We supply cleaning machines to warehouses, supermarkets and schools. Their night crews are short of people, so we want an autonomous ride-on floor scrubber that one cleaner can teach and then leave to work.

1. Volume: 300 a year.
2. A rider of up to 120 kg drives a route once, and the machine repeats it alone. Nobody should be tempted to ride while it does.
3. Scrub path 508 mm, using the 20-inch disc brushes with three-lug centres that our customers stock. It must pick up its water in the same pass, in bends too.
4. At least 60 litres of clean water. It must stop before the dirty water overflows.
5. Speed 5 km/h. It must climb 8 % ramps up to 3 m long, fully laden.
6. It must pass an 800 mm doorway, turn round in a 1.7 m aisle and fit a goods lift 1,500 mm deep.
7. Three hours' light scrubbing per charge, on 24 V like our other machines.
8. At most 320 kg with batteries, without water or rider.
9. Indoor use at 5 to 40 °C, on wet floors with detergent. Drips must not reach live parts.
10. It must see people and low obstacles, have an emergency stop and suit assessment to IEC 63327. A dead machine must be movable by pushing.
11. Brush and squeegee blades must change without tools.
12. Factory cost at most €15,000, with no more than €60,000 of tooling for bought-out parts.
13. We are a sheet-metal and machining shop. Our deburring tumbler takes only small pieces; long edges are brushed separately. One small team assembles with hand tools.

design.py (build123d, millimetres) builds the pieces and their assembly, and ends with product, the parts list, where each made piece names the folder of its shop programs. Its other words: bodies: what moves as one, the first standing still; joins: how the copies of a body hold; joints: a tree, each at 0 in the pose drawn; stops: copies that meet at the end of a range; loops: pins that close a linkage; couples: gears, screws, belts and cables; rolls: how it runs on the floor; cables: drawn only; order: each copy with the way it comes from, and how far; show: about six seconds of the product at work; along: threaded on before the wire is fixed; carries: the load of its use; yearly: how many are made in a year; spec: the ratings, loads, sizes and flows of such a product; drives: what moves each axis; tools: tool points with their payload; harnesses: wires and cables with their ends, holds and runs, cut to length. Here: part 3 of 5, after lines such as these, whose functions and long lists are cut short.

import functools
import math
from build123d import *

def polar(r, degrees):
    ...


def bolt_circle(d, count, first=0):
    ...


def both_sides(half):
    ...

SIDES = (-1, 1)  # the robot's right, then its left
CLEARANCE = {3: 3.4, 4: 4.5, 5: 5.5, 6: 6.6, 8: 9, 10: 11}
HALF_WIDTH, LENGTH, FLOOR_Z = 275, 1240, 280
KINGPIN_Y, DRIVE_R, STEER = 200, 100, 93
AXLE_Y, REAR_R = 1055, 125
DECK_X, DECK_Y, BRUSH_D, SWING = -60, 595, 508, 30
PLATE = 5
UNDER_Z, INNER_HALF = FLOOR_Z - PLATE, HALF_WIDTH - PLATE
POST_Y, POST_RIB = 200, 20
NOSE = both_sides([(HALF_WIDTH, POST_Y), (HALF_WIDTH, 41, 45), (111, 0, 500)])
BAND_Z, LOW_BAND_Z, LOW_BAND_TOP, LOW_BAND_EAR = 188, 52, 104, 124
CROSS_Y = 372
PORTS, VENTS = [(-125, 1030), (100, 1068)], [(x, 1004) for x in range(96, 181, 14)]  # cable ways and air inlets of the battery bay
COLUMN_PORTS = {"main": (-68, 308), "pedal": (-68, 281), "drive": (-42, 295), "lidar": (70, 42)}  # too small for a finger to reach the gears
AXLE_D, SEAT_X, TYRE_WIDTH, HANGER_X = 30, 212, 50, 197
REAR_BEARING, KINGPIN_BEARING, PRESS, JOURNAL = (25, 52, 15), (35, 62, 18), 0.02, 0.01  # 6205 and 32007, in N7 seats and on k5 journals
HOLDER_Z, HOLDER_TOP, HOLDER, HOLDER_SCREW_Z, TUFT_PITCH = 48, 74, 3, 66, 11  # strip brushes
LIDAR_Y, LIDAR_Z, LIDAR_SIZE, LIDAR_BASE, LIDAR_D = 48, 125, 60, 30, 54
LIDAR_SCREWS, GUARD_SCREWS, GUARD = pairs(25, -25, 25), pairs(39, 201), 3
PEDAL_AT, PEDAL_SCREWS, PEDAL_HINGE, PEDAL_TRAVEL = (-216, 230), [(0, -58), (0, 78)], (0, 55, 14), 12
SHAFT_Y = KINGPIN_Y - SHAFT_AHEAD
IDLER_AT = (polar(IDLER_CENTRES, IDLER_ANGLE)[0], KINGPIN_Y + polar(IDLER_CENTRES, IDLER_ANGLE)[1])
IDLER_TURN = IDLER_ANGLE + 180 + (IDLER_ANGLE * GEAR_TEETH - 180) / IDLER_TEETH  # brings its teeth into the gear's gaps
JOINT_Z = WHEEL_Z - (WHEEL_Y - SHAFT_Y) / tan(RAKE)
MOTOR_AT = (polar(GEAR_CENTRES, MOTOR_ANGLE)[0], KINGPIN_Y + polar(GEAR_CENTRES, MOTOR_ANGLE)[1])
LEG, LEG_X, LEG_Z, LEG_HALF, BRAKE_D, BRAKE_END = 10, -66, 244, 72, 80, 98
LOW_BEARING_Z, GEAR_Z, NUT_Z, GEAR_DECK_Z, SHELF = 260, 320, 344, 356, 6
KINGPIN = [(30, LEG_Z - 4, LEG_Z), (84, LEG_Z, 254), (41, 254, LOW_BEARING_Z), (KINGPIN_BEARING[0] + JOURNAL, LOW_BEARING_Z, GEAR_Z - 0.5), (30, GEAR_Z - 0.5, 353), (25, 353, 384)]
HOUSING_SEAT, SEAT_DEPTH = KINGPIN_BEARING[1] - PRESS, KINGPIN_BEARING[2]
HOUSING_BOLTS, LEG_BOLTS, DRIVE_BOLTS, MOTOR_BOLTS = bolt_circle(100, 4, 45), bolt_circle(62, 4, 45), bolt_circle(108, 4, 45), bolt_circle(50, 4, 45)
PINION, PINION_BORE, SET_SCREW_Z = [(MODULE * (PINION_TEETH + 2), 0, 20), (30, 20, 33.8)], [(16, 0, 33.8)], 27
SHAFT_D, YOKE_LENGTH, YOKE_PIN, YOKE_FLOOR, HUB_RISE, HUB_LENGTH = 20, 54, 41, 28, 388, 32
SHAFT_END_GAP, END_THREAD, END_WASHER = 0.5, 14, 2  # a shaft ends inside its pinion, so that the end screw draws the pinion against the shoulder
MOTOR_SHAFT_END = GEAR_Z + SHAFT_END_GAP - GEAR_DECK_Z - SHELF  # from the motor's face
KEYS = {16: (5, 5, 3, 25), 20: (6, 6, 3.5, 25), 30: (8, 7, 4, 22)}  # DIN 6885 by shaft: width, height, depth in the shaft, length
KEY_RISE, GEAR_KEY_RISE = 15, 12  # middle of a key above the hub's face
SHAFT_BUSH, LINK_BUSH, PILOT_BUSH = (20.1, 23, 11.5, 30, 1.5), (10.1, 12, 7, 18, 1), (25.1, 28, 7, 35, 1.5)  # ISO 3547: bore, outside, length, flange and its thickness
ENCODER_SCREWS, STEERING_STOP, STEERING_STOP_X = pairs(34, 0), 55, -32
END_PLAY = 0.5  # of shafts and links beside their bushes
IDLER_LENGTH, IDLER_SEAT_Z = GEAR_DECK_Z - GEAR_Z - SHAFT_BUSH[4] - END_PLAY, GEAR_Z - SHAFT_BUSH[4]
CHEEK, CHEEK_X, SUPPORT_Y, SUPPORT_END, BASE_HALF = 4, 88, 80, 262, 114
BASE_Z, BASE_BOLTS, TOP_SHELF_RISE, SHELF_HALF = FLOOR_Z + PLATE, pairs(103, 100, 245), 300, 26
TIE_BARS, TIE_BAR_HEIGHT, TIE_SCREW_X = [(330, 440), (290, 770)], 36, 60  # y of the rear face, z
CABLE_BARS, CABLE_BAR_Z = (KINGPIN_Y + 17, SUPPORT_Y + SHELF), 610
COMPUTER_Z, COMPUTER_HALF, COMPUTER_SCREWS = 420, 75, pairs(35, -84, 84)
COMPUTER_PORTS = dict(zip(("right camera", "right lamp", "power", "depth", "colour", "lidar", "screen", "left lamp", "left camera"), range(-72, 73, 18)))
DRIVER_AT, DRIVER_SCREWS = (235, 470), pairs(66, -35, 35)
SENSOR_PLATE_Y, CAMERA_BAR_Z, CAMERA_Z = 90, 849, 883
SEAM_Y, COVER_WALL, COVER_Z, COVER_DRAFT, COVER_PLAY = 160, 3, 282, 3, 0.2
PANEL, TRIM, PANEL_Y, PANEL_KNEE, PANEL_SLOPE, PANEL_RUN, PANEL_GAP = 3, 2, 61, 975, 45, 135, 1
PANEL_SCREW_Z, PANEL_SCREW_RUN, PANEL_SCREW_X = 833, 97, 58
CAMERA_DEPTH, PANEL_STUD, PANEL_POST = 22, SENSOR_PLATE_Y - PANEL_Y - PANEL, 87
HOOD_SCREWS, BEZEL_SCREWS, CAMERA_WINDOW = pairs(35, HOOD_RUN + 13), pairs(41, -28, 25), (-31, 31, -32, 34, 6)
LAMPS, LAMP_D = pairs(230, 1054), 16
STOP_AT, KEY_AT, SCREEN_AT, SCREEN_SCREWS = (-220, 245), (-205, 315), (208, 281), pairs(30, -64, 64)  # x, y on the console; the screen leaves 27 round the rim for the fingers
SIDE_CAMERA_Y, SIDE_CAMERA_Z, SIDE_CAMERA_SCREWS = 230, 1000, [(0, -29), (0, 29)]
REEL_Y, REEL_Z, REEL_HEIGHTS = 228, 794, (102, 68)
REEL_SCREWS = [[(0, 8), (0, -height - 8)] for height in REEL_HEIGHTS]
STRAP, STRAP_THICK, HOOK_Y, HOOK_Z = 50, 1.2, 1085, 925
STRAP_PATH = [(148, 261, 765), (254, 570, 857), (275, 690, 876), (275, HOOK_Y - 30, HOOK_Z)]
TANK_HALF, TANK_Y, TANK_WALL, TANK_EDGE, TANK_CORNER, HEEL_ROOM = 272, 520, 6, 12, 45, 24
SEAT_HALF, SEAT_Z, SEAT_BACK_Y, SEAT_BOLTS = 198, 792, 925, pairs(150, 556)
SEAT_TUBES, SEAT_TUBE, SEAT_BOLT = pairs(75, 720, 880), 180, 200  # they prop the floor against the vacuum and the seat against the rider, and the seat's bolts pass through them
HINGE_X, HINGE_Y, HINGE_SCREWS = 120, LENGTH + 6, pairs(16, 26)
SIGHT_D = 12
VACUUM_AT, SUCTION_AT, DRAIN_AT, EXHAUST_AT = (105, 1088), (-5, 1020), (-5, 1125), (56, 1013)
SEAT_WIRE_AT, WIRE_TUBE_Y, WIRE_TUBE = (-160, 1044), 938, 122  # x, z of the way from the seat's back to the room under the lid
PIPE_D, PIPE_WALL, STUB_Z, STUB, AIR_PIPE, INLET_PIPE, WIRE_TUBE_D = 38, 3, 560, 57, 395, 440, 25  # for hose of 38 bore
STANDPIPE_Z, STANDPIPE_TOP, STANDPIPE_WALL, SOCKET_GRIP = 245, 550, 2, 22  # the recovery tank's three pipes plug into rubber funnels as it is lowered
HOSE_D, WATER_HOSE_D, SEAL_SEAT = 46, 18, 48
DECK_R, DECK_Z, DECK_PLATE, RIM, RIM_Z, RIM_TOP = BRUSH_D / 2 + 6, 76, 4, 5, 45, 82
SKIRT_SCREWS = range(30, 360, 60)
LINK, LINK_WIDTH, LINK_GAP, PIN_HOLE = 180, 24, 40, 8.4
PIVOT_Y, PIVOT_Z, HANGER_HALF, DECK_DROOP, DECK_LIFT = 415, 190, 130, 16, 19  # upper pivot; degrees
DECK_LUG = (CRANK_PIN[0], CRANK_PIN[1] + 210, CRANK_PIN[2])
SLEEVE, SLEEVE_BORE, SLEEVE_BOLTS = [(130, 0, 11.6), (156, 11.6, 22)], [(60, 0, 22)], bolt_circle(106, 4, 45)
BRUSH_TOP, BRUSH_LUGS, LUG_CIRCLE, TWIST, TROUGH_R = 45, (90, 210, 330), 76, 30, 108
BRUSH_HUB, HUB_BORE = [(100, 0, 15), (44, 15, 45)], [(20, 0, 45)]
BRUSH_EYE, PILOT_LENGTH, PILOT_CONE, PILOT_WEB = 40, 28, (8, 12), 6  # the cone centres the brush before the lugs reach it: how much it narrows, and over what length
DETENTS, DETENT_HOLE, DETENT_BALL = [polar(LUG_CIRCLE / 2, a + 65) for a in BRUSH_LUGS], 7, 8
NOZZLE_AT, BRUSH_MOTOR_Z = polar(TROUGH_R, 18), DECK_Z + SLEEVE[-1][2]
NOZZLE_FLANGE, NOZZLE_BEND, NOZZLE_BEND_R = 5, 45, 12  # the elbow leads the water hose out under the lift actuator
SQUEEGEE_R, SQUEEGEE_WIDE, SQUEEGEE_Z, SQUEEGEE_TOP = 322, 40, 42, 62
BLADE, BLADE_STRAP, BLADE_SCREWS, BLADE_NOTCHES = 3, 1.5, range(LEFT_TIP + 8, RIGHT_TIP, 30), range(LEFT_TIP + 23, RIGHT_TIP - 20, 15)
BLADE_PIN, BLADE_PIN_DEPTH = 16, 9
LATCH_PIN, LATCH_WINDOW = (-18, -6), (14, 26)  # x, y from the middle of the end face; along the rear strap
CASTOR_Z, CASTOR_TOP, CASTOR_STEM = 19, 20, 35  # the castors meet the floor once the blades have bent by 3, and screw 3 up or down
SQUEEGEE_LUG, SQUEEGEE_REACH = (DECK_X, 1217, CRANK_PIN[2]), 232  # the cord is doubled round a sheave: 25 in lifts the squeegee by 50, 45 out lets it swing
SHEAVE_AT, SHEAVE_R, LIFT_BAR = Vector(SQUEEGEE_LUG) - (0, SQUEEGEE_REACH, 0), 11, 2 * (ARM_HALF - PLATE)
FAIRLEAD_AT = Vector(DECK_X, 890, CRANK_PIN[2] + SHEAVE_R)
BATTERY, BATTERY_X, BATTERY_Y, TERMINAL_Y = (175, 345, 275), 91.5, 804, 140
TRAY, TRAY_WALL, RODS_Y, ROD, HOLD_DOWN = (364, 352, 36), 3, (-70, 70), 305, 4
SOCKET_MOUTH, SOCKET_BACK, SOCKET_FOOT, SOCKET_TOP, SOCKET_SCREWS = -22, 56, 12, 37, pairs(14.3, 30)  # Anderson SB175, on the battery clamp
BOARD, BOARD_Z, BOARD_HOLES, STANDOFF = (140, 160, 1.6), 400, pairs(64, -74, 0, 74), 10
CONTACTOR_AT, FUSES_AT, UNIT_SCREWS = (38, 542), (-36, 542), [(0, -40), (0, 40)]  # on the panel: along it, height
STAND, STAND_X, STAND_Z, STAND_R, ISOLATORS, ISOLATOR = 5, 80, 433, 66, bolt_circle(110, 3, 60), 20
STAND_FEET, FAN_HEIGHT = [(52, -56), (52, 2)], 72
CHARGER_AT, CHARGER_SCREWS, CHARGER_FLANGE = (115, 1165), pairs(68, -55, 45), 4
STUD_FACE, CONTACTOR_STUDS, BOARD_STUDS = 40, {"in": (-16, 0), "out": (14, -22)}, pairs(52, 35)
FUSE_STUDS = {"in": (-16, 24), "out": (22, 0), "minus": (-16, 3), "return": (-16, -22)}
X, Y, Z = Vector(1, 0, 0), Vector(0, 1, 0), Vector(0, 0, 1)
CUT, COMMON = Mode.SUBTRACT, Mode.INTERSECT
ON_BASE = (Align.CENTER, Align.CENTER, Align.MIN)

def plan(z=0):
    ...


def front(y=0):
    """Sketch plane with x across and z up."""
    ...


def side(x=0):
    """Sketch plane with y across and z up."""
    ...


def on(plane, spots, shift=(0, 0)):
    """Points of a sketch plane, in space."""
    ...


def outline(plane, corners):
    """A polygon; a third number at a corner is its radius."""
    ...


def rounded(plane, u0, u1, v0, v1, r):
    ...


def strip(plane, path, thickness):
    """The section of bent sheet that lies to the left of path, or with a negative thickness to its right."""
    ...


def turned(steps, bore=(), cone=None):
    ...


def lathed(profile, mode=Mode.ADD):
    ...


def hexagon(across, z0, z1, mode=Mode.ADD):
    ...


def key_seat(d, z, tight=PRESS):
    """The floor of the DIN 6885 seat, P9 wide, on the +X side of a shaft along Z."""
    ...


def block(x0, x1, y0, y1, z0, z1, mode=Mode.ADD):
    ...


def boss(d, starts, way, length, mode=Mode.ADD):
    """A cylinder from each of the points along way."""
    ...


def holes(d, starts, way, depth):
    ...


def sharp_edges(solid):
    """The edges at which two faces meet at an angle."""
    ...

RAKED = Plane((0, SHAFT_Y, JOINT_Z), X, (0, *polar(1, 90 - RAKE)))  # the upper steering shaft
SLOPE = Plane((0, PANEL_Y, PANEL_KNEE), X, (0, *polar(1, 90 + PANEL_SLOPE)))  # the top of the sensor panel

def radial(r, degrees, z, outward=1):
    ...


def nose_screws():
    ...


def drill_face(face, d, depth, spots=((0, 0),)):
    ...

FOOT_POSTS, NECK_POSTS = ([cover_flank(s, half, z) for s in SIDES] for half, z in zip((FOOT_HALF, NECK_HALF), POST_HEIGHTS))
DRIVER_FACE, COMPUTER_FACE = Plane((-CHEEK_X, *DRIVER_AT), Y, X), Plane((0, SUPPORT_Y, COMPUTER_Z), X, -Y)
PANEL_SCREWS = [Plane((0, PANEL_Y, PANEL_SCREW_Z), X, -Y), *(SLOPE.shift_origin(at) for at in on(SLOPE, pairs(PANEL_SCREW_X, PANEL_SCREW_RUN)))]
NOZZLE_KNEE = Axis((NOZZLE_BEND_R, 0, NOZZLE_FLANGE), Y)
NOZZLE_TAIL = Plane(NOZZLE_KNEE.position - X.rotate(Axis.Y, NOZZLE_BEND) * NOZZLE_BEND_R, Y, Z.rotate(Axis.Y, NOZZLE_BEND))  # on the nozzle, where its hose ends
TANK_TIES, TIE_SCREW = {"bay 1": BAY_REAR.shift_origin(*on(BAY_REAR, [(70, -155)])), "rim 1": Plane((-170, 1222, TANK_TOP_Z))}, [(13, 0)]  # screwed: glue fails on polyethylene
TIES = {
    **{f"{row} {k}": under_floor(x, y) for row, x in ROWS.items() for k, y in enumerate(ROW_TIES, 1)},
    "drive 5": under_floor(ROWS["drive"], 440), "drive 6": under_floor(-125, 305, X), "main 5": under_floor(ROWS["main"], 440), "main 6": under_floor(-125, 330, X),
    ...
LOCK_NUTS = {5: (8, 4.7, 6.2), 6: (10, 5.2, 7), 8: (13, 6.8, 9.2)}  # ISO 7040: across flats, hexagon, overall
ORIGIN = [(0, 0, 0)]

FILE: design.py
def make_brush_motor():
    with BuildPart() as p:
        lathed([(0, 0), (68, 0), (68, 42), (80, 46), (80, 108, 8), (0, 108)])
        block(-20, 20, -92, -70, 50, 76)  # terminal box
        holes(25.1, ORIGIN, Z, 25)
        holes(8, on(plan(), SLEEVE_BOLTS), Z, 18)
    return p.part


def make_brush_shaft():
    """About the hub's lower face."""
    top = HUB_BORE[0][2]
    with BuildPart() as p:
        turned([(20, 0.5, top), (25, top, BRUSH_MOTOR_Z - BRUSH_TOP + 24.9)])
        extrude(key_seat(20, top / 2), 10, mode=CUT)
        holes(8, ORIGIN, Z, 20)
    return p.part


def make_brush():
    r, web = BRUSH_D / 2, BRUSH_TOP - 7.7
    with BuildPart() as p:
        lathed([(BRUSH_EYE / 2, web), (55, web), (55, 26), (r - 8, 26), (r - 8, BRUSH_TOP), (TROUGH_R + 12, BRUSH_TOP), (TROUGH_R + 8, web),
                (TROUGH_R - 8, web), (TROUGH_R - 12, BRUSH_TOP), (BRUSH_EYE / 2, BRUSH_TOP)])
        for outer in range(int(r), 140, -22):
            lathed([(outer - 19, 0), (outer, 0), (outer - 10, 26), (outer - 22, 26)])
        holes(10, on(plan(), bolt_circle(2 * TROUGH_R, 8)), Z, BRUSH_TOP)
        holes(DETENT_HOLE, on(plan(), DETENTS), Z, BRUSH_TOP)
        with BuildSketch():  # twist lock for three lugs
            for angle in BRUSH_LUGS:
                SlotArc(CenterArc((0, 0), LUG_CIRCLE / 2, angle, TWIST, mode=Mode.PRIVATE), 10.3)
                with Locations(polar(LUG_CIRCLE / 2, angle + TWIST)):
                    Circle(8.5)
        extrude(amount=BRUSH_TOP, mode=CUT)
    return p.part


def fork_end(way, depth):
    """An actuator's clevis about its pin; the shank lies toward way along Y."""
    extrude(outline(side(), [(-10 * way, -9.5, 8), ((depth + 2) * way, -9.5), ((depth + 2) * way, 9.5), (-10 * way, 9.5, 8)]), 9.8, both=True)
    Box(PLATE + 0.6, 2 * depth, 30, mode=CUT)
    holes(10.1, [(-10, 0, 0)], X, 20)


def make_actuator():
    with BuildPart() as p:
        fork_end(-1, 22)
        extrude(rounded(front(-23), -19, 60, -19, 19, 15), 32, dir=-Y)
        boss(30, [(0, -55, 0)], -Y, 120)
        boss(36, [(41, -55, 0)], -Y, 70)
        holes(20.1, [(0, -56, 0)], -Y, 120)
    return p.part


def make_actuator_rod():
    with BuildPart() as p:
        fork_end(1, 26)
        boss(20, [(0, 28, 0)], Y, 120)
    return p.part


def make_bumper_roller():
    with BuildPart() as p:
        turned([(60, 0.2, 7.8)], [(10.2, 0.2, 7.8)])
    return p.part


def make_castor():
    """About the wheel's axle."""
    with BuildPart() as p:
        extrude(strip(front(), both_sides([(11, -6), (11, CASTOR_TOP, 4)]), 2.5), 15, both=True)
        boss(8, [(0, 0, CASTOR_TOP)], Z, CASTOR_STEM)
        boss(6, [(-11, 0, 0)], X, 22)
    return p.part


def make_blade_latch():
    """On the end of the squeegee's body; it carries the lever's pin."""
    x, y = LATCH_PIN
    with BuildPart() as p:
        block(-20, 12, -9, 9, 0, 2)
        extrude(rounded(plan(2), -24, -7, -24, 9, 3), 8, dir=Z)
        extrude(rounded(plan(2), -20, -11, -20, -10, 2), 8, dir=Z, mode=CUT)
        block(-24, -12, -5.2, 5.2, 2, 10, CUT)
        boss(4, [(x, -6, -y)], Y, 12)
        holes(CLEARANCE[5], ORIGIN, Z, 2)
    return p.part


def make_latch_lever():
    """About its pin. It lies along the rear strap, and its claw draws that by the window in its end."""
    strap = -SQUEEGEE_WIDE / 2 - BLADE - BLADE_STRAP - LATCH_PIN[0]
    claw = LATCH_WINDOW[0] - LATCH_PIN[1]
    with BuildPart() as p:
        Cylinder(3.8, 10)
        extrude(strip(plan(), [(0, 1), (strap, 1, 1), (strap, 34, 6), (strap - 4, 45)], 2.5), 5, both=True)
        extrude(outline(plan(), [(strap, claw - 0.05), (strap + 1.6, claw + 0.45), (strap + 1.6, claw + 4), (strap, claw + 4)]), 5, both=True)
        Hole(2.05)
    return p.part


def make_castor_wheel():
    with BuildPart() as p:
        turned([(32, -8.3, 8.3)], [(6.2, -8.3, 8.3)])
    return p.part


def tufts(faces, flare):
    """Bundles of bristles that fan out from a strip brush's channel."""
    section = [(1.5, HOLDER_Z + 1), (6.5, HOLDER_Z + 1), (flare, 0.5), (flare - 9, 0.5)]
    extrude([outline(Plane(at, out, out.cross(Z)), section).face() for at, out in faces], TUFT_PITCH / 2 - 0.3, both=True)


def make_front_strip_brush():
    with BuildLine() as edge:
        FilletPolyline(*(corner[:2] for corner in NOSE), radius=[corner[2] for corner in NOSE[1:-1]])
    path = edge.wire()
    count = int(path.length / TUFT_PITCH)
    with BuildPart() as p:
        extrude(strip(plan(HOLDER_Z), NOSE, HOLDER), HOLDER_TOP - HOLDER_Z, dir=Z)
        extrude(strip(plan(HOLDER_Z), NOSE, 8), 11, dir=Z)
        tufts([(path @ ((k + 0.5) / count), Z.cross(path % ((k + 0.5) / count))) for k in range(count)], 32)
        for face in nose_screws():
            drill_face(face.offset(HOLDER), CLEARANCE[5], HOLDER)
    return p.part


def make_deck_skirt():
    r = DECK_R + RIM
    with BuildPart() as p:
        lathed([(r + 0.3, HOLDER_Z), (r + 8, HOLDER_Z), (r + 8, HOLDER_Z + 11), (r + HOLDER, HOLDER_Z + 11), (r + HOLDER, HOLDER_TOP), (r + 0.3, HOLDER_TOP)])
        tufts([(Vector(way) * r, Vector(way)) for way in bolt_circle(2, int(math.tau * r / TUFT_PITCH))], 21)
        for angle in SKIRT_SCREWS:
            drill_face(radial(r + HOLDER, angle, HOLDER_SCREW_Z), CLEARANCE[5], HOLDER + 1)
    return p.part


# ======== Bought water and air parts
def make_vacuum_motor():
    horn = (EXHAUST_AT[0] - VACUUM_AT[0], EXHAUST_AT[1] - VACUUM_AT[1])
    spigot = STANDPIPE_TOP - STAND_Z - ISOLATOR
    with BuildPart() as p:
        lathed([(0, -95), (40, -95, 8), (40, 0), (72, 0), (72, FAN_HEIGHT, 8), (0, FAN_HEIGHT)])
        boss(36, [(*horn, -15)], Z, 72)
        boss(32, [(0, 0, 36)], (*horn, 0), math.hypot(*horn))
        boss(PIPE_D, ORIGIN, Z, spigot)
        holes(PIPE_D - 2 * STANDPIPE_WALL, [(0, 0, 20)], Z, spigot)
        holes(27, [(0, 0, 36)], (*horn, 0), math.hypot(*horn))
        holes(31, [(*horn, -15)], Z, 68)
        holes(6, on(plan(), ISOLATORS), Z, 10)
    return p.part


def make_muffler():
    seat = FLOOR_Z + 2 - STAND_Z - ISOLATOR
    with BuildPart() as p:
        turned([(44, seat - 18, seat), (54, seat, seat + 6), (44, seat + 6, 0)], [(28, seat - 18, -20), (36, -20, 0)])
    return p.part


def make_pipe_socket():
    """About the end of the pipe that it grips; the funnel above takes the tank's pipe from 9 aside."""
    grip, stop = PIPE_D / 2 - 0.5, PIPE_D / 2 - STANDPIPE_WALL
    with BuildPart() as p:
        lathed([(grip, -SOCKET_GRIP), (grip, 0), (stop, 0), (stop, 3), (grip, 3), (grip, 35), (28, 50), (31, 50), (24, 33), (24, -SOCKET_GRIP)])
    return p.part


def make_inlet_elbow():
    """Throws the water against the right wall, away from the float valve."""
    with BuildPart() as p:
        with BuildSketch():
            Circle(PIPE_D / 2 + 3)
            Circle(PIPE_D / 2 - PIPE_WALL, mode=CUT)
        revolve(axis=Axis((-26, 0, 0), -Y), revolution_arc=105)
        boss(PIPE_D + 6, ORIGIN, -Z, 20)
        holes(PIPE_D - 1.2, ORIGIN, -Z, 20)
    return p.part


def make_float_valve():
    """A cap for the air pipe, with the ball's cage and its demister hanging beside it."""
    with BuildPart() as p:
        extrude(rounded(plan(), -87, 28, -28, 28, 26), 26, dir=Z)
        boss(SEAL_SEAT + 6, ORIGIN, -Z, 17)
        boss(48, [(-60, 0, 0)], -Z, 70)
        extrude(rounded(plan(3), -80, 19, -19, 19, 17), 20, dir=Z, mode=CUT)
        holes(SEAL_SEAT, ORIGIN, -Z, 17)
        holes(32, [(0, 0, 3), (-60, 0, 3)], -Z, 70)
        with Locations(*((-60, 0, -z) for z in range(14, 64, 12))):
            Box(20, 50, 7, mode=CUT)
    return p.part


def make_level_switch(stem, wall, socket):
    with BuildPart() as p:
        turned([(14, -socket, -4), (30, -4, 0), (25, 0, wall), (26.2, wall, 10), (8, 10, stem - 22), (22, stem - 22, stem)])
    return p.part


def make_tank_outlet():
    with BuildPart() as p:
        turned([(21, -24, -10), (32, -10, 0), (25, 0, TANK_WALL)], [(13, -24, TANK_WALL)])  # G1/2
    return p.part


def make_water_filter():
    with BuildPart() as p:
        turned([(38, -60, -34), (46, -34, 0), (17, 0, 4), (20.6, 4, 6)])
        boss(28, [(0, 0, -20)], -Y, 30)
        boss(21, [(0, -30, -20)], -Y, 12)  # G1/2
        holes(13, [(0, 0, 6)], -Z, 58)
        holes(12, [(0, 0, -21)], -Y, 42)
    return p.part


def make_filter_nut():
    """Turns on the filter's neck, so that filter and valve go on without being turned."""
    with BuildPart() as p:
        hexagon(27, 1, 18)
        holes(17.2, ORIGIN, Z, 4)
        holes(21, [(0, 0, 4)], Z, 14)  # G1/2
    return p.part


def make_water_valve():
    with BuildPart() as p:
        block(-16, 16, -50, 0, -16, 16)
        block(-52, -16, -41, -9, -15, 15)  # coil
        boss(13, [(0, -50, 0)], -Y, 20)
        holes(21, ORIGIN, -Y, 14)
        holes(9, ORIGIN, -Y, 70)
    return p.part


def make_water_nozzle():
    with BuildPart() as p:
        turned([(15, -14, -7), (17.2, -7, -DECK_PLATE), (16, -DECK_PLATE, 0), (22, 0, NOZZLE_FLANGE)], [(9, -14, NOZZLE_FLANGE)])
        with BuildSketch(plan(NOZZLE_FLANGE)) as section:  # for hose of 13 bore
            Circle(13 / 2)
            Circle(9 / 2, mode=CUT)
        revolve(axis=NOZZLE_KNEE, revolution_arc=NOZZLE_BEND)
        extrude(NOZZLE_TAIL * section.sketch_local, 20)
    return p.part


def make_filler():
    with BuildPart() as p:
        turned([(50, -14, 0), (66, 0, 6), (60, 6, 26)])
        holes(42, [(0, 0, -14)], Z, 34)
        holes(8, on(plan(8), bolt_circle(64, 10)), Z, 18)
    return p.part


def make_sight_elbow():
    with BuildPart() as p:
        turned([(SIGHT_D, -10, 0), (32, 0, 3), (20, 3, 24)])
        boss(13, [(0, 0, 14)], X, 28)
        holes(8, [(0, 0, -10)], Z, 29)
        holes(7, [(0, 0, 14)], X, 28)
    return p.part


def make_hose_clip():
    with BuildPart() as p:
        block(-12, 12, 0, 4, -12, 60)
        boss(56, [(0, 30, 36)], Z, 24)
        holes(50, [(0, 30, 36)], Z, 24)
        block(-19, 19, 40, 60, 36, 60, CUT)
        holes(CLEARANCE[8], ORIGIN, Y, 4)
    return p.part


def make_drain_cap():
    with BuildPart() as p:
        turned([(50, -50, 0), (56, 0, 24)])
        holes(46, [(0, 0, -50)], Z, 60)
    return p.part


# ======== Bought electrical parts
def make_battery():
    with BuildPart() as p:
        Box(*BATTERY, align=ON_BASE)
        fillet(p.edges(), 5)
        posts = [(0, s * TERMINAL_Y, BATTERY[2]) for s in SIDES]
        boss(20, posts, Z, 15)
        holes(8, posts, Z, 15)
    return p.part


def flanged_case(size, flange, screws, thickness=3):
    """A case on a flange with holes for M4."""
    extrude(rounded(plan(), -flange[0] / 2, flange[0] / 2, -flange[1] / 2, flange[1] / 2, 4), thickness, dir=Z)
    extrude(rounded(plan(), -size[0] / 2, size[0] / 2, -size[1] / 2, size[1] / 2, 3), size[2], dir=Z)
    holes(CLEARANCE[4], on(plan(), screws), Z, thickness)


def make_computer():
    with BuildPart() as p:
        flanged_case((170, 2 * COMPUTER_HALF, 42), (100, 2 * COMPUTER_HALF + 34), COMPUTER_SCREWS)
        with Locations(*((x, 0, 42) for x in range(-75, 76, 15))):  # fins
            Box(3, 2 * COMPUTER_HALF - 10, 8, align=ON_BASE)
        with Locations(*((x, COMPUTER_HALF, 20) for x in COMPUTER_PORTS.values()), (COLUMN_PORTS["lidar"][0], -COMPUTER_HALF, 30)):  # sockets
            Box(15, 4, 15)
    return p.part


def make_motor_driver():
    with BuildPart() as p:
        flanged_case((116, 100, 36), (146, 90), DRIVER_SCREWS)
        block(-54, 54, -54, 54, 14, 32)  # terminal strips
    return p.part


def make_charger():
    with BuildPart() as p:
        flanged_case((120, 128, 60), (150, 124), CHARGER_SCREWS, CHARGER_FLANGE)
        boss(28, [(0, -73, 34)], Y, 9)  # locking mains inlet, IP65
        holes(22, [(0, -73, 34)], Y, 20)
    return p.part


def make_inlet_cap():
    with BuildPart() as p:
        turned([(34, -8, 3)])
        extrude(rounded(front(), -9, 9, 0, 14, 4), 1.5, both=True)  # pull tab
        holes(26.8, ORIGIN, -Z, 8)
    return p.part


def make_battery_socket():
    with BuildPart() as p:
        extrude(rounded(front(SOCKET_MOUTH), -27, 27, SOCKET_FOOT, SOCKET_TOP, 3), SOCKET_BACK - SOCKET_MOUTH, dir=Y)
        block(-22, 22, 0, SOCKET_BACK, 0, SOCKET_FOOT)
        holes(CLEARANCE[6], on(plan(), SOCKET_SCREWS), Z, SOCKET_TOP)
    return p.part


def make_contactor():
    with BuildPart() as p:
        flanged_case((56, 64, STUD_FACE), (30, 94), UNIT_SCREWS)
        boss(6, on(plan(STUD_FACE), CONTACTOR_STUDS.values()), Z, 12)
    return p.part


def make_fuse_block():
    with BuildPart() as p:
        flanged_case((70, 66, STUD_FACE), (30, 94), UNIT_SCREWS)
        boss(6, on(plan(STUD_FACE), FUSE_STUDS.values()), Z, 12)
    return p.part


def make_lidar():
    with BuildPart() as p:
        extrude(rounded(plan(), *(s * LIDAR_SIZE / 2 for s in SIDES * 2), 4), LIDAR_BASE, dir=Z)
        lathed([(0, LIDAR_BASE), (LIDAR_D / 2, LIDAR_BASE), (LIDAR_D / 2, 42), (25, 43), (22, 72, 4), (0, 72)])
        boss(12, [(LIDAR_SIZE / 2, 0, LIDAR_BASE / 2)], X, 4)  # M12 socket
        holes(3, on(plan(), LIDAR_SCREWS), Z, LIDAR_BASE)
    return p.part

def make_depth_camera():
    """About the face that lies behind the panel; it looks along +Z."""
    x0, x1, y0, y1, r = CAMERA_WINDOW
    with BuildPart() as p:
        extrude(rounded(plan(), -47, 47, -38, 38, 5), CAMERA_DEPTH, dir=-Z)
        extrude(rounded(plan(), x0 + 0.5, x1 - 0.5, y0 + 0.5, y1 - 0.5, r), PANEL + 1, dir=Z)
        for window in ((-17, 17, 16, 29, 2), (-14, 14, -10, 12, 5), (-17, 17, -27, -14, 2)):
            extrude(rounded(plan(PANEL + 1), *window), 1.5, dir=-Z, mode=CUT)
        holes(3, on(plan(), BEZEL_SCREWS), -Z, 8)
    return p.part


def make_side_camera():
    with BuildPart() as p:
        extrude(rounded(plan(), -24, 24, -37, 37, 20), 3, dir=Z)
        boss(24, ORIGIN, -Z, 30)
        for y in (-10, 10):
            extrude(rounded(plan(3), -13, 13, y - 7, y + 7, 3), 1, dir=-Z, mode=CUT)
        holes(CLEARANCE[5], on(plan(), SIDE_CAMERA_SCREWS), Z, 3)
    return p.part


def make_touchscreen():
    with BuildPart() as p:
        extrude(rounded(plan(), -42, 42, -72, 72, 10), 5, dir=Z)
        chamfer(p.edges().group_by(Axis.Z)[-1], 3)
        block(-32, 32, -55, 55, 4, 5, CUT)
        boss(24, ORIGIN, -Z, 8)
        holes(CLEARANCE[5], on(plan(), SCREEN_SCREWS), Z, 5)
    return p.part


def panel_unit(head, d=22, depth=30):
    """A threaded barrel behind the panel and a turned head before it."""
    with BuildPart() as p:
        lathed([(0, -depth), (d / 2, -depth), (d / 2, 0), *head])
    return p.part


def make_colour_camera():
    return panel_unit([(16, 0), (16, 4, 1), (10, 4), (8, 1), (0, 1)], depth=22)


def make_stop_button():
    return panel_unit([(14, 0), (14, 22), (11, 22), (11, 26), (16, 26), (18, 44, 3), (0, 45)])


def make_key_switch():
    with BuildPart() as p:
        add(panel_unit([(15, 0), (14, 6), (0, 6)], depth=20))
        extrude(rounded(front(), -10, 10, 4, 28, 5), 1.5, both=True)
    return p.part


def make_start_button():
    return panel_unit([(15, 0), (14, 5), (10, 5), (10, 7, 1), (0, 7)], depth=22)


def make_indicator():
    return panel_unit([(11, 0), (11, 3), (9, 4), (8, 10, 5), (0, 10)], LAMP_D, 16)


def make_beacon():
    return panel_unit([(30, 0), (30, 14), (27, 16), (26, 90, 12), (0, 90)], depth=16)


def make_lid_knob():
    return panel_unit([(7, 0), (5, 8), (11, 10, 2), (11, 22, 5), (0, 22)], 5, 10)


def make_pedal_base():
    _, y, z = PEDAL_HINGE
    with BuildPart() as p:
        extrude(rounded(plan(), -24, 24, -68, 88, 6), 3, dir=Z)
        block(-18, 18, -48, -10, 3, 16)  # Hall sensor and return spring
        for s in SIDES:
            extrude(rounded(side(s * 20), y - 8, y + 8, 1, z + 5, 3), 2, both=True)
        boss(6, [(-20, y, z)], X, 40)
        holes(CLEARANCE[5], on(plan(), PEDAL_SCREWS), Z, 3)
    return p.part


def make_pedal():
    """About its hinge, lying level."""
    with BuildPart() as p:
        extrude(rounded(plan(7), -24, 24, -112, 8, 5), 5, dir=Z)
        with Locations(*((0, y, 12) for y in range(-104, 0, 12))):
            Box(42, 4, 3)
        boss(16, [(-17.8, 0, 0)], X, 35.6)
        block(-12, 12, -95, -75, 2, 7)
        holes(6.2, [(-20, 0, 0)], X, 40)
    return p.part


# ======== Bought seat, straps and hinges
def make_seat():
    back = SEAT_BACK_Y - 6
    with BuildPart() as p:
        extrude(rounded(plan(), -180, 180, TANK_Y + HEEL_ROOM, back - 14, 20), 3, dir=Z)
        block(-100, 100, TANK_Y, 585, 0, 3, CUT)
        extrude(rounded(plan(), -172, 172, 585, back - 20, 30), 50, dir=Z)
        for z in (14, 26):  # beads round the pan
            extrude(rounded(plan(z), -174, 174, 583, back - 18, 32), 6, dir=Z)
        with BuildPart() as cushion:
            profile = [(572, 36, 30), (back, 36, 30), (back, 268, 28), (back - 58, 268, 28), (back - 88, 100, 40), (572, 124, 42)]
            extrude(outline(side(), profile), SEAT_HALF - 8, both=True)
            fillet(sharp_edges(cushion.part), 24)
        holes(CLEARANCE[8], on(plan(), SEAT_BOLTS), Z, 3)
        holes(8, on(plan(), SEAT_TUBES), Z, 20)
        boss(14, [(SEAT_WIRE_AT[0], back - 2, SEAT_WIRE_AT[1] - SEAT_Z)], -Y, 14)  # socket
    return p.part


def make_strap_reel(k):
    with BuildPart() as p:
        extrude(rounded(plan(), -12, 12, -REEL_HEIGHTS[k] - 16, 16, 5), 3, dir=Z)
        extrude(rounded(plan(), -30, 30, -REEL_HEIGHTS[k], 0, 4), 46, dir=Z)
        boss(9, [(-32, 10 - REEL_HEIGHTS[k], 36)], X, 64)  # case screw
        holes(CLEARANCE[5], on(plan(), REEL_SCREWS[k]), Z, 3)
    return p.part


def make_left_strap():
    x, y, z = STRAP_PATH[-1]
    with BuildPart() as p:
        for point in STRAP_PATH:
            with BuildSketch(Plane(point, X, -Y)):
                Rectangle(STRAP_THICK, STRAP)
        loft(ruled=True)
        extrude(outline(side(x), [(y, z - 27), (HOOK_Y + 16, z - 16, 10), (HOOK_Y + 16, z + 16, 10), (y, z + 27)]), 2.8, both=True)
        holes(10.3, [(x - 3, HOOK_Y, z)], X, 6)
        block(x - 3, x + 3, HOOK_Y - 4.6, HOOK_Y + 4.6, z - STRAP, z, CUT)  # the hook's mouth
    return p.part


def make_right_strap():
    with BuildPart() as p:
        mirror(make_left_strap(), Plane.YZ)
    return p.part


def make_hinge_leaf():
    with BuildPart() as p:
        block(-26, 26, -6, -3, -36, -7)
        for x in (-26, 14):
            block(x, x + 12, -6, 0, -8, 0)
            boss(11, [(x, 0, 0)], X, 12)
        boss(5, [(-26, 0, 0)], X, 52)
        extrude(outline(side(), [(-3, -14), (17, -14), (17, 3), (10, 3), (10, -9), (-3, -9)]), 6, both=True)  # stop
        holes(CLEARANCE[5], [(x, -6, -z) for x, z in HINGE_SCREWS], Y, 3)
    return p.part


def make_hinge_flap():
    with BuildPart() as p:
        block(-26, 26, -6, -3, 7, 36)
        block(-13.9, 13.9, -6, 0, 0, 7)
        boss(11, [(-13.9, 0, 0)], X, 27.8)
        holes(5.1, [(-26, 0, 0)], X, 52)
        holes(CLEARANCE[5], on(front(-6), HINGE_SCREWS), Y, 3)
    return p.part


# ======== Parts list
ORANGE, GREY, BLACK, FRAME_PAINT, ZINC = "#dc4a14 plastic", "#585c60 plastic", "black plastic", "#3c3f45 paint", "zinc steel"
STEEL, ALUMINIUM, STAINLESS = "mild steel S235", "aluminium 6061-T6", "stainless steel 304"
PITCH = {3: 0.5, 4: 0.7, 5: 0.8, 6: 1, 8: 1.25, 12: 1.75, 16: 1, 21: 1.814, 22: 1, 30: 1.5}
SCREW_SIZES = [(3, 6), (3, 8), (3, 10), (4, 8), (4, 10), (5, 8), (5, 10), (5, 12), (5, 16), (5, 40), (6, 12), (8, 12), (8, 16), (8, 20), (8, 40), (10, 25)]
MADE = {  # by material and finish
    (STEEL, FRAME_PAINT): ["Floor plate", "Side plate", "Bumper band", "Lower bumper", "Bumper web", "Post rib", "Cross member", "Rear plate", "Axle hanger", "Link hanger",
                           "Actuator lug", "Actuator cradle", "Fairlead lug", "Steering stop", "Lidar guard", "Drive leg", "Support base", "Support cheek", "Gear deck", "Shaft shelf",
                           "Computer plate", "Tie bar", "Camera bar", "Foot post", "Neck post", "Deck plate", "Deck rim", "Deck bracket", "Swing stop", "Link", "Crank link",
                           "Lift tube", "Swing arm", "Squeegee carrier", "Battery clamp", "Vacuum stand", "Panel stud", "Panel post", "Deck buffer"],
    (STEEL, "#17181a paint"): ["Sensor panel", "Lidar hood"],
    (STEEL, "#dc4a14 paint"): ["Camera bezel"],
    (STEEL, ZINC): ["Bearing spacer", "Wheel spacer", "Board panel"],
    ("steel C45", ZINC): ["Rear axle", "Kingpin", "Lower shaft", "Upper shaft", "Steering gear", "Pinion", "Idler", "Idler pin", "Kingpin spacer"],
    (ALUMINIUM, "aluminium"): ["Kingpin housing", "Motor sleeve", "Brush hub", "Brush pilot"],
    ("aluminium 6061-T4", "#17181a paint"): ["Squeegee body", "Hose spigot", "Pickup tube"],
    ("aluminium 5052-H32", "aluminium"): ["Hatch", "Board hood"],
    (STAINLESS, "stainless steel"): ["Front blade strap", "Rear blade strap"],
    (STAINLESS, FRAME_PAINT): ["Standpipe"],
    ("ABS", ORANGE): ["Column cover", "Lid"],
    ("ABS", BLACK): ["Battery tray"],
    ("HDPE", ORANGE): ["Clean tank", "Tank stay"],
    ("HDPE", GREY): ["Column housing", "Recovery tank", "Air pipe", "Inlet pipe", "Drain stub", "Seat wire tube", "Seat tube"],
    ("acetal (POM)", BLACK): ["Swing bush", "Thrust washer"],
    ("foam", "black rubber"): ["Hatch gasket"],
    ("rubber NR", "#1673a6 rubber"): ["Front blade", "Rear blade", "End dam"],
    ("copper", "tin"): ["Bus bar"],
    ("FR4", "green plastic"): ["Controller board"],
}


def thread(d, z0, z1, spots=((0, 0),), male=False):
    return [{"male": male, "d": d, "pitch": PITCH[d], "from": [x, y, z0], "to": [x, y, z1]} for x, y in spots]


def unit(name, grams, finish=BLACK, material="ABS", threads=(), **more):
    return {"bought": name, "grams": grams, "finish": finish, "material": material, **({"threads": threads} if threads else {}), **more}


WHEEL_DRIVE = "hub motor 24 V 400 W, planetary gearbox 25:1, 200 mm tyre, spring brake with hand release, and encoder"
STEERING_MOTOR, BRUSH_MOTOR = "planetary gear motor 24 V 80 W 60:1", "pancake gear motor 24 V 400 W 12:1, 175 rpm"
DECK_ACTUATOR = "linear actuator 24 V 1500 N, 25 mm stroke, 8 mm/s, self-locking lead screw, limit switches"
SQUEEGEE_ACTUATOR = "linear actuator 24 V 900 N, 100 mm stroke, 13 mm/s, self-locking lead screw, limit switches"
ENCODER = "absolute hollow-shaft encoder 25 mm with clamp ring"
CARDAN, CASTOR, PEDAL = "universal joint DIN 808 20 x 40", "fixed castor 32 mm with M8 stem", "Hall-effect foot pedal 5 V with return spring"
BELT, HINGE = "retractable barrier strap 50 mm with reel and hook", "torque hinge 2 N m with stop"
PLUNGER, FILTER, LATCH = "stainless ball plunger M12, 26 to 49 N, with locking patch", "line filter G1/2 with bowl and union nut", "lever latch with claw and detent"
TAPER_BEARING = "taper roller bearing 32007 X, greased, with sealing ring"
BOUGHT = {
    **{f"Screw M{d}x{length}": {"bought": f"ISO7380 M{d}x{length}", "material": STAINLESS} for d, length in SCREW_SIZES},
    **{f"Nut M{d}": {"bought": f"ISO7040 M{d}", "material": STAINLESS} for d in LOCK_NUTS},
    "Set screw": {"bought": "ISO4026 M5x6"},
    "Pinion screw with thread lock": {"bought": "ISO7380 M6x12", "material": STAINLESS},
    "Blade pin": {"bought": f"ISO2338 5x{BLADE_PIN}", "material": STAINLESS},
    "Battery rod": {"bought": f"ROD M6x{ROD}"},
    "Rear bearing inner ring": {"bought": "BEARING 6205"},
    "Rear bearing outer ring": {"bought": "BEARING 6205"},
    "Kingpin bearing inner ring": unit(TAPER_BEARING, 75, "steel", "bearing steel 100Cr6"),
    "Kingpin bearing outer ring": unit(TAPER_BEARING, 150, "steel", "bearing steel 100Cr6"),
    "Kingpin nut": unit("self-locking shaft nut KMK 6, M30x1.5", 55, ZINC, STEEL, thread(30, 0, 9)),
    "Panel nut": unit("ring nut M22x1", 2, threads=thread(22, 0, 5)),
    "Lamp nut": unit("ring nut M16x1", 1, threads=thread(16, 0, 4)),
    "Pivot screw": unit("shoulder screw 10 x 8, M8", 20, "stainless steel", STAINLESS, thread(8, 0, -15, male=True)),
    "Clevis screw": unit("shoulder screw 10 x 20, M8", 28, "stainless steel", STAINLESS, thread(8, 0, -15, male=True)),
    "Seat bolt": unit(f"hexagon bolt ISO 4014 M8 x {SEAT_BOLT}", 85, ZINC, "steel C45", thread(8, 28 - SEAT_BOLT, -SEAT_BOLT, male=True)),
    "Thumb screw": unit("knurled thumb screw M5 x 12", 11, "stainless steel", STAINLESS, thread(5, 0, -12, male=True)),
    "Ball plunger": unit(PLUNGER, 11, "stainless steel", STAINLESS, thread(12, 0, 22, male=True)),
    "Plunger ball": unit(PLUNGER, 2, "stainless steel", STAINLESS),
    "Turnbuckle": unit(f"turnbuckle link M10, {LINK} mm, with lock nuts and bushed 10 mm eyes", 170, ZINC, STEEL),
    "Lift bar": unit(f"hexagon spacer M8 x {LIFT_BAR}, female", 115, ZINC, STEEL, [t for s in SIDES for t in thread(8, s * LIFT_BAR / 2, s * (LIFT_BAR / 2 - 16))]),
    "Cord sheave": unit("rope sheave 26 mm", 2, "white plastic", "acetal (POM)"),
    "Spring pin": unit("spring pin ISO 8752 6 x 40", 6, "blackened steel", "spring steel"),
    "Housing washer": unit("washer ISO 7093 M5", 2, "stainless steel", STAINLESS),
    "Cover washer": unit("rubber washer 5 x 12 x 1.5", 1, "black rubber", "rubber EPDM"),
    "Wheel washer": unit("washer ISO 7094 M6", 5, "stainless steel", STAINLESS),
    "Hub washer": unit("washer ISO 7094 M8", 13, "stainless steel", STAINLESS),
    **{f"Key {w}x{length}": unit(f"parallel key DIN 6885 A {w} x {h} x {length}", round(w * h * length / 140), "steel", "steel C45") for w, h, _, length in KEYS.values()},
    "Shaft bush": unit("flanged polymer bush 20 x 23 x 11.5", 3, material="acetal (POM)"),
    "Link bush": unit("flanged polymer bush 10 x 12 x 7", 1, material="acetal (POM)"),
    "Pilot bush": unit("flanged polymer bush 25 x 28 x 7", 2, material="acetal (POM)"),
    "Tank insert": unit("spin-weld boss with a blind brass thread M8 moulded in", 14, ORANGE, "HDPE", thread(8, 0, -18)),
    "Small insert": unit("spin-weld boss with a blind brass thread M5 moulded in", 4, GREY, "HDPE", thread(5, 0, -11)),
    "Standoff": unit("hexagon spacer M3 x 10, male and female", 2, "brass", "brass C360", thread(3, 0, -5, male=True) + thread(3, STANDOFF, 2)),
    "Grommet": unit("cable grommet for a 50 mm hole", 7, "black rubber", "rubber EPDM"),
    "Pipe socket": unit("push-fit pipe connector 38 mm with funnel", 60, "black rubber", "rubber EPDM"),
    "Inlet cap": unit("sealing cap for a mains inlet, IP65", 6, "black rubber", "rubber EPDM"),
    "Tank handle": unit("inclined bow handle, 144 mm", 55, material="PA6-GF30"),
    "Kingpin grommet": unit("split cable grommet 18 x 9", 4, "black rubber", "rubber EPDM"),
    "Column grommet": unit("split cable grommet 10 mm for a 20 mm hole", 3, "black rubber", "rubber EPDM"),
    "Pipe seal": unit("push-in pipe seal 38 x 48", 14, "black rubber", "rubber EPDM"),
    "Screwed tie mount": unit("cable tie mount with a hole for M5", 1, material="PA6"),
    "Tie mount": unit("self-adhesive cable tie mount 20 x 20", 1, material="PA6"),
    "Hand knob": unit("star knob M8 x 20", 25, material="PA6", threads=thread(8, 0, -20, male=True)),
    "Lid knob": unit("knob M5", 40, "chrome", STAINLESS, thread(5, 0, -10, male=True)),
    "Isolator": unit("vibration mount 20 x 20 with two M6 studs", 15, "black rubber", "rubber NR", thread(6, 0, -12, male=True) + thread(6, ISOLATOR, ISOLATOR + 8, male=True)),
    "Wheel drive": unit(WHEEL_DRIVE, 8500, "#77787e paint", ALUMINIUM, thread(8, -LEG_X, -LEG_X - 16, DRIVE_BOLTS)),
    "Drive tyre": unit(WHEEL_DRIVE, 3800, "#2c2d30 plastic", "cast iron"),
    "Rear wheel": unit("solid wheel 250 x 50, non-marking polyurethane on iron", 4600, "#4a4c50 plastic", "cast iron"),
    "Steering motor": unit(STEERING_MOTOR, 2000, "black paint", STEEL, thread(5, 0, 12, MOTOR_BOLTS)),
    "Steering motor shaft": unit(STEERING_MOTOR, 120, "steel", "steel C45", thread(6, MOTOR_SHAFT_END, MOTOR_SHAFT_END + END_THREAD)),
    "Encoder": unit(ENCODER, 70),
    "Encoder rotor": unit(ENCODER, 20, "aluminium", ALUMINIUM),
    "Joint yoke": unit(CARDAN, 270, "blackened steel", "steel C45"),
    "Joint cross": unit(CARDAN, 45, "steel", "steel C45"),
    "Hand wheel": unit("steering wheel 320 mm, polyurethane on steel", 1200, material=STEEL),
    "Hub cap": unit("steering wheel cap 40 mm", 9),
    "Brush motor": unit(BRUSH_MOTOR, 8800, "black paint", ALUMINIUM, thread(8, 0, 18, SLEEVE_BOLTS)),
    "Brush shaft": unit(BRUSH_MOTOR, 230, "stainless steel", STAINLESS, thread(8, 0.5, 20)),
    "Brush": unit("disc brush 508 mm, nylon, three-lug centre", 2600, material="PP"),
    "Deck actuator": unit(DECK_ACTUATOR, 950, "aluminium", ALUMINIUM),
    "Deck actuator rod": unit(DECK_ACTUATOR, 200, "stainless steel", STAINLESS),
    "Squeegee actuator": unit(SQUEEGEE_ACTUATOR, 950, "aluminium", ALUMINIUM),
    "Squeegee actuator rod": unit(SQUEEGEE_ACTUATOR, 200, "stainless steel", STAINLESS),
    "Fairlead": unit("snap-in rope fairlead 8 mm", 2, material="PA6"),
    "Bumper roller": unit("bumper roller 60 mm", 25, "#4a4c50 plastic", "PA6"),
    "Castor": unit(CASTOR, 60, "stainless steel", STAINLESS, thread(8, CASTOR_TOP, CASTOR_TOP + CASTOR_STEM, male=True)),
    "Blade latch": unit(LATCH, 25, "stainless steel", STAINLESS),
    "Latch lever": unit(LATCH, 13, "stainless steel", STAINLESS),
    "Castor wheel": unit(CASTOR, 15, material="PA6"),
    "Front strip brush": unit("polypropylene strip brush in a formed holder, 800 mm", 520, "#1c1c1e plastic", ALUMINIUM),
    "Deck skirt": unit("polypropylene strip brush ring in a holder, 530 mm", 900, "#1c1c1e plastic", ALUMINIUM),
    "Vacuum motor": unit("bypass vacuum motor 24 V 550 W, 32 l/s, 17 kPa", 2900, ZINC, STEEL, thread(6, 0, 10, ISOLATORS)),
    "Muffler": unit("foam-lined push-on muffler 36 mm", 110, material="PP"),
    "Float valve": unit("ball float shut-off with demister screen, 38 mm", 110, material="PP"),
    "Inlet elbow": unit("push-on rubber elbow 38 mm", 50, "black rubber", "rubber EPDM"),
    "Low level switch": unit("reed float switch 50 mm with snap-in seal", 25, "white plastic", "PP"),
    "Full level switch": unit("reed float switch 90 mm with snap-in seal", 40, "white plastic", "PP"),
    "Tank outlet": unit("spin-weld tank fitting G1/2", 10, "white plastic", "HDPE", thread(21, -10, -24, male=True)),
    "Water filter": unit(FILTER, 110, "white plastic", "PP", [{"male": True, "d": 21, "pitch": PITCH[21], "from": [0, -30, -20], "to": [0, -42, -20]}]),
    "Filter nut": unit(FILTER, 6, "white plastic", "PP", thread(21, 18, 4)),
    "Water valve": unit("solenoid valve G1/2 24 V 8 W with flow screw, 1.7 l/min", 190, material="PA6",
                        threads=[{"male": False, "d": 21, "pitch": PITCH[21], "from": [0, 0, 0], "to": [0, -14, 0]}]),
    "Water nozzle": unit("barbed push-in hose tail 13 mm, 45 degree elbow", 6, material="PP"),
    "Filler": unit("spin-weld fill port 50 mm with strainer and vented cap", 70, material="HDPE"),
    "Sight elbow": unit("spin-weld hose elbow 13 mm", 8, material="HDPE"),
    "Hose clip": unit("spring clip for 50 mm hose cuff", 15, material="PA6"),
    "Drain cap": unit("drain hose cuff 38 mm with cap", 60, material="PVC"),
    "Battery": unit("lithium iron phosphate battery 12 V 180 Ah, with management for 100 A and two in series", 22000, "#3a3a3c plastic", "ABS", thread(8, BATTERY[2] + 15, BATTERY[2], [(0, s * TERMINAL_Y) for s in SIDES])),
    "Computer": unit("navigation computer 24 V 40 W with modem and inertial sensor", 1900, "black paint", ALUMINIUM),
    "Motor driver": unit("two-channel motor controller 24 V 2 x 60 A with brake output, CAN and safe torque off", 700, "aluminium", ALUMINIUM),
    "Charger": unit("sealed on-board battery charger 24 V 15 A for lithium iron phosphate, with fused and earthed IP65 inlet, isolated output and drive interlock", 2000, "aluminium", ALUMINIUM),
    "Battery socket": unit("battery connector SB175 with leads, on a mounting foot", 170, "#c4161c plastic", "PC"),
    "Contactor": unit("contactor 24 V 100 A", 400, threads=thread(6, STUD_FACE, STUD_FACE + 12, CONTACTOR_STUDS.values(), True)),
    "Fuse block": unit("fuse block with minus bar: 100 A main, 20 A charger, 5 A control", 220, threads=thread(6, STUD_FACE, STUD_FACE + 12, FUSE_STUDS.values(), True)),
    "Lidar": unit("scanning lidar 10 m, IP67, powered over Ethernet, 4 W", 250, material=ALUMINIUM, threads=thread(3, 0, LIDAR_BASE, LIDAR_SCREWS)),
    "Depth camera": unit("time-of-flight camera, USB, 4 W", 220, material=ALUMINIUM, threads=thread(3, 0, -8, BEZEL_SCREWS)),
    "Side camera": unit("depth and marker camera, USB, 2 W", 50),
    "Colour camera": unit("colour camera M22, USB, 1 W", 25, threads=thread(22, 0, -22, male=True)),
    "Touchscreen": unit("touchscreen 5 inch in a flat bezel, USB-C, 4 W", 180),
    "Stop button": unit("emergency stop switch 22 mm, two normally closed contacts", 50, "#c4161c plastic", threads=thread(22, 0, -30, male=True)),
    "Key switch": unit("key switch 22 mm, 10 A", 55, "chrome", threads=thread(22, 0, -20, male=True)),
    "Start button": unit("push button switch 22 mm", 25, "#2050d0 plastic", threads=thread(22, 0, -22, male=True)),
    "Indicator": unit("amber LED indicator lamp 24 V 1 W", 10, "#7a3010 plastic", "PC", thread(16, 0, -16, male=True)),
    "Beacon": unit("amber LED beacon 24 V 3 W", 140, "#f09410 plastic", "PC", thread(22, 0, -16, male=True)),
    "Pedal base": unit(PEDAL, 260, material="PA6-GF30"),
    "Pedal": unit(PEDAL, 70, material="PA6-GF30"),
    "Seat": unit("low-back vinyl seat on a steel pan, with seat switch", 5200, "#18181a plastic", STEEL, thread(8, 0, 20, SEAT_TUBES)),
    "Right reel": unit(BELT, 380),
    "Left reel": unit(BELT, 300),
    "Left strap": unit(BELT, 70, "#d9d5c8 plastic", "fabric"),
    "Right strap": unit(BELT, 70, "#d9d5c8 plastic", "fabric"),
    "Hinge leaf": unit(HINGE, 60, "black paint", "zinc"),
    "Hinge flap": unit(HINGE, 45, "black paint", "zinc"),
}

# ======== Where each copy sits, in the order of the line
PLACES, BODIES, JOINS, MOUNTS = {}, {"frame": []}, [], {tie: f"Screwed tie mount-{n}" for n, tie in enumerate(TANK_TIES, 1)}


def facing(points, out):
    return [Plane(point, z_dir=out) for point in points]


def spots_on(face, spots, proud=0):
    return facing(on(face.offset(proud), spots), face.z_dir)


def behind(face, depth, spots=((0, 0),)):
    return facing(on(face.offset(-depth), spots), -face.z_dir)


def put(piece, places, way=None, travel=40, body="frame", join=None, **more):
    """Places copies and gives their steps. They come from way, or along their own Z; join is (kind, one copy or one for each)."""
    steps = []
    for k, place in enumerate(places if isinstance(places, list) else [places]):
        place = place.location if isinstance(place, Plane) else place
        PLACES.setdefault(piece, []).append(place)
        name = f"{piece}-{len(PLACES[piece])}"
        BODIES.setdefault(body, []).append(name)
        if join:
            JOINS.append([name, join[1] if isinstance(join[1], str) else join[1][k], join[0]])
        coming = [round(v, 6) + 0 for v in (Plane(place).z_dir if way is None else way)]
        if steps and steps[-1]["from"] == coming:
            steps[-1]["put"].append(name)
        else:
            steps.append({"put": [name], "from": coming, "travel": travel, **more})
    return steps


def names(steps):
    return [name for step in steps for name in step["put"]]


def together(*parts):
    """The parts of one bought unit, in one step."""
    return [{**parts[0][0], "put": [name for part in parts for name in names(part)]}]


def group(name, parts, way, travel, **more):
    return [{"group": name, "steps": sum(parts, [])}, {"put": [f"@{name}"], "from": list(way), "travel": travel, **more}]


def screws(d, length, places, body="frame"):
    """Those in tapped steel and aluminium go in with medium threadlocker."""
    return put(f"Screw M{d}x{length}", places, travel=length + 2, body=body)


def nuts(d, places, body="frame"):
    return put(f"Nut M{d}", places, travel=15, body=body)


def panel_fitting(piece, face, wall, body="frame", nut="Panel nut", **way_of_nut):
    return put(piece, face, travel=35, body=body) + put(nut, behind(face, wall), travel=28, body=body, **way_of_nut)


def tie_mounts(*carriers):
    steps = []
    for tie, (carrier, place) in TIES.items():
        if carrier.startswith(carriers):
            steps += put("Tie mount", place, travel=10, body=next(b for b in BODIES if carrier in BODIES[b]), join=("glue", carrier))
            MOUNTS[tie] = names(steps)[-1]
    return steps


def frame_steps():
    floor = ("weld", "Floor plate-1")  # MIG, in a jig
    JOINS.extend([[bar, f"Side plate-{n}", "weld"] for bar in ("Bumper band-1", "Lower bumper-1", "Cross member-1", "Rear plate-1") for n in (1, 2)])
    return [
        put("Floor plate", Pos(0, 0, FLOOR_Z)),
        put("Cross member", Pos(0, CROSS_Y), -Z, join=floor),
        put("Link hanger", [Pos(DECK_X + s * (HANGER_HALF + PLATE / 2), PIVOT_Y, PIVOT_Z) for s in SIDES], Y, join=("weld", "Cross member-1")),
        put("Axle hanger", [Pos(s * HANGER_X, AXLE_Y, REAR_R) for s in SIDES], -Z, join=floor),
        put("Actuator lug", [Pos(DECK_LUG), Pos(SQUEEGEE_LUG)], -Z, join=floor),
        put("Actuator cradle", Pos(SQUEEGEE_LUG) * Pos(0, -160), -Z, join=floor),
        put("Fairlead lug", Pos(FAIRLEAD_AT) * Rot(0, 0, 90), -Z, join=floor),
        put("Steering stop", [Pos(0, KINGPIN_Y, UNDER_Z) * Rot(0, 0, -s * STEER) * Pos(STEERING_STOP_X, s * LEG_HALF) * Rot(0, 0, 90 - 90 * s) for s in SIDES], -Z, join=floor),
        put("Rear plate", Pos(0, LENGTH - PLATE), Y, join=floor),
        put("Side plate", [Pos(-HALF_WIDTH, 0), Pos(INNER_HALF, 0)], -Z, 240, join=floor),
        put("Post rib", [Pos(s * (INNER_HALF - POST_RIB / 2), POST_Y) for s in SIDES], -Y, join=("weld", ["Side plate-1", "Side plate-2"])),
        put("Bumper band", Pos(), -Y, 210, join=floor),
        put("Lower bumper", Pos(), -Y), put("Bumper web", plan(LOW_BAND_Z), -Z, join=("weld", "Lower bumper-1")),
        put("Standpipe", spots_on(plan(STANDPIPE_Z), [SUCTION_AT, DRAIN_AT]), join=floor),
        put("Grommet", [Pos(*port, FLOOR_Z) for port in (*PORTS, EXHAUST_AT)], join=("snap", "Floor plate-1")),
        put("Column grommet", [Pos(*port, FLOOR_Z) for port in COLUMN_PORTS.values()], join=("snap", "Floor plate-1")),
        tie_mounts("Floor plate"),
    ]


def bearing(kind, place, way, travel, shaft, seat):
    """shaft and seat: the body and the copy that each ring is pressed to."""
    return together(put(f"{kind} bearing inner ring", place, way, travel, shaft[0], ("press", shaft[1])),
                    put(f"{kind} bearing outer ring", place, body=seat[0], join=("press", seat[1])))


def rear_axle_steps():
    parts = [put("Rear axle", Plane((0, AXLE_Y, REAR_R), Y, X))]
    for s, body in zip(SIDES, ("right wheel", "left wheel")):
        seat, width = Plane((s * SEAT_X, AXLE_Y, REAR_R), Y, X * s), REAR_BEARING[2]
        wheel = put("Rear wheel", seat.offset(TYRE_WIDTH / 2), body=body)
        fits = ("frame", "Rear axle-1"), (body, *names(wheel))
        parts += [group(body, [wheel, bearing("Rear", seat, X * -s, 20, *fits), put("Bearing spacer", seat.offset(width)),
                               bearing("Rear", seat.offset(TYRE_WIDTH - width), X * s, 20, *fits)], X * s, 65),
                  put("Wheel spacer", seat.offset(TYRE_WIDTH))]
    return [group("rear axle", parts, -Z, 220), screws(10, 25, [Plane((s * HALF_WIDTH, AXLE_Y, REAR_R), Y, X * s) for s in SIDES])]


def kingpin_steps():
    axis, hub = Plane((0, KINGPIN_Y, 0)), Plane((0, KINGPIN_Y, DRIVE_R), -Y, -X)
    fits = ("fork", "Kingpin-1"), ("frame", "Kingpin housing-1")
    return [
        group("kingpin housing", [put("Kingpin housing", axis), bearing("Kingpin", axis.offset(LOW_BEARING_Z), -Z, 20, *fits),
                                  put("Kingpin spacer", axis.offset(LOW_BEARING_Z + SEAT_DEPTH), travel=45, body="fork"),
                                  bearing("Kingpin", axis.offset(GEAR_Z - KINGPIN_BEARING[2]), Z, 20, *fits)], -Z, 60),
        screws(8, 20, spots_on(axis, HOUSING_BOLTS, FLOOR_Z)),
        group("drive", [put("Kingpin", axis, body="fork"), put("Kingpin grommet", behind(axis, -KINGPIN[0][1]), body="fork", join=("press", "Kingpin-1")),
                        put("Drive leg", axis, -Z, body="fork"),
                        screws(8, 20, behind(axis, LEG - LEG_Z, LEG_BOLTS), "fork"),
                        together(put("Wheel drive", hub, X, 60, "fork"), put("Drive tyre", hub, body="drive wheel")),
                        screws(8, 20, spots_on(hub, DRIVE_BOLTS, LEG - LEG_X), "fork")], -Z, 200),
        put("Key 8x22", axis.offset(GEAR_Z + GEAR_KEY_RISE), X, body="fork", join=("press", "Kingpin-1")),
        put("Steering gear", axis.offset(GEAR_Z), travel=70, body="fork"),
        put("Kingpin nut", axis.offset(NUT_Z), travel=45, body="fork"),
    ]


def pinion(at, shaft, body):
    return (put("Key 5x25", Pos(*at, GEAR_Z + KEY_RISE), X, 10, body, ("press", shaft)) + put("Pinion", Pos(*at, GEAR_Z), -Z, body=body)
            + put("Set screw", Plane((at[0] - 14, at[1], GEAR_Z + SET_SCREW_Z), Y, -X), travel=10, body=body)
            + put("Wheel washer", behind(plan(GEAR_Z), 0, [at]), travel=10, body=body)
            + put("Pinion screw with thread lock", behind(plan(GEAR_Z), END_WASHER, [at]), travel=14, body=body))


def support_steps():
    shaft, cheek = Plane((0, SHAFT_Y, 0)), ("weld", "Support cheek-1")
    flange, joint = SHAFT_BUSH[4], Plane((0, SHAFT_Y, JOINT_Z))
    shelves = [joint.offset(-YOKE_LENGTH - flange - SHELF), RAKED.offset(YOKE_LENGTH + END_PLAY + flange), RAKED.offset(TOP_SHELF_RISE)]
    plates = [put("Gear deck", Pos(0, 0, GEAR_DECK_Z), X, join=cheek), put("Shaft shelf", shelves, X, join=cheek),
              put("Computer plate", Pos(0, SUPPORT_Y, COMPUTER_Z), X, join=cheek),
              put("Camera bar", [Pos(0, SENSOR_PLATE_Y, CAMERA_BAR_Z), SLOPE.location * Pos(0, PANEL_SCREW_RUN, -PANEL - PANEL_POST) * Rot(-90, 0, 0)], X, join=cheek),
              put("Tie bar", [Pos(0, y - SHELF, z) for y, z in TIE_BARS + [(y, CABLE_BAR_Z) for y in CABLE_BARS]], X, join=cheek)]
    JOINS.extend([name, "Support cheek-2", "weld"] for plate in plates for name in names(plate))
    motor, encoder = Plane((*MOTOR_AT, GEAR_DECK_Z + SHELF)), Plane((0, KINGPIN_Y, GEAR_DECK_Z + SHELF))
    idler = Plane((*IDLER_AT, GEAR_Z), (*polar(1, IDLER_TURN), 0), Z)
    JOINS.append(["Idler pin-1", "Support base-1", "press"])
    return [
        group("column support", [
            put("Support base", Pos(0, 0, FLOOR_Z)),
            put("Support cheek", Pos(-CHEEK_X - CHEEK, 0), join=("weld", "Support base-1")),
            *plates,
            put("Support cheek", Pos(CHEEK_X, 0), X, join=("weld", "Support base-1")),
            *(put(post, [face.offset(-COVER_WALL) for face in faces], join=("weld", ["Support cheek-1", "Support cheek-2"]))
              for post, faces in (("Foot post", FOOT_POSTS), ("Neck post", NECK_POSTS))),
            put("Panel stud", PANEL_SCREWS[0].offset(-PANEL), join=("weld", "Camera bar-1")),
            put("Panel post", [face.offset(-PANEL) for face in PANEL_SCREWS[1:]], join=("weld", "Camera bar-2")),
            put("Pilot bush", Pos(0, KINGPIN_Y, GEAR_DECK_Z - PILOT_BUSH[4]), -Z, 15, join=("press", "Gear deck-1")),
            put("Shaft bush", shaft.offset(GEAR_DECK_Z - flange), -Z, 15, join=("press", "Gear deck-1")),
            put("Shaft bush", behind(joint, YOKE_LENGTH), Z, 15, join=("press", "Shaft shelf-1")),
            *(put("Shaft bush", shelf.offset(-flange), -RAKED.z_dir, 15, join=("press", f"Shaft shelf-{n}"), path=[list(RAKED.z_dir * -25), list(RAKED.y_dir * 280)]) for n, shelf in enumerate(shelves[1:], 2)),
            together(put("Joint yoke", joint, X, 60, "lower shaft"), put("Joint cross", RAKED, body="joint cross"),
                     put("Joint yoke", Plane(RAKED.origin, RAKED.y_dir, -RAKED.z_dir), body="hand wheel")),
            put("Lower shaft", shaft, -Z, 400, "lower shaft"),
            put("Spring pin", Plane(joint.offset(-YOKE_PIN).origin, Y, X), travel=45, body="lower shaft", join=("press", "Lower shaft-1")),
            put("Upper shaft", RAKED, travel=300, body="hand wheel"),
            put("Spring pin", Plane(RAKED.offset(YOKE_PIN).origin, X, -RAKED.y_dir), travel=45, body="hand wheel", join=("press", "Upper shaft-1")),
            pinion((0, SHAFT_Y), "Lower shaft-1", "lower shaft"),
            group("idler", [put("Idler", idler, body="idler"),
                            put("Shaft bush", idler.offset(-flange), -Z, 15, "idler", ("press", "Idler-1")),
                            put("Shaft bush", behind(idler, -IDLER_LENGTH - flange), Z, 15, "idler", ("press", "Idler-1"))], Y, 160, path=[[8.5, 3, 0], [0, 220, 0]]),
            put("Idler pin", Pos(IDLER_AT), -Z, 90, join=("press", "Gear deck-1")),
            together(put("Encoder", encoder, path=[[0, 0, 110], [0, 200, 0]]), put("Encoder rotor", encoder, body="fork", join=("clamp", "Kingpin-1"))),
            screws(3, 8, spots_on(encoder, ENCODER_SCREWS, 3)),
            put("Motor driver", DRIVER_FACE, path=[[5, 0, 0], [0, 0, 50], [0, 200, 0]]), screws(4, 8, spots_on(DRIVER_FACE, DRIVER_SCREWS, 3)),
            tie_mounts("Support cheek", "Tie bar", "Camera bar"),
            together(put("Steering motor", motor, path=[[0, 0, 145], [0, 100, 0]]), put("Steering motor shaft", motor, body="steering rotor")),
            screws(5, 12, behind(motor, SHELF, MOTOR_BOLTS)),
            pinion(MOTOR_AT, "Steering motor shaft-1", "steering rotor"),
        ], Z, 120),
        screws(8, 20, spots_on(plan(BASE_Z), BASE_BOLTS)), nuts(8, behind(plan(UNDER_Z), 0, BASE_BOLTS)),
        put("Computer", COMPUTER_FACE), screws(4, 8, spots_on(COMPUTER_FACE, COMPUTER_SCREWS, 3)),
    ]
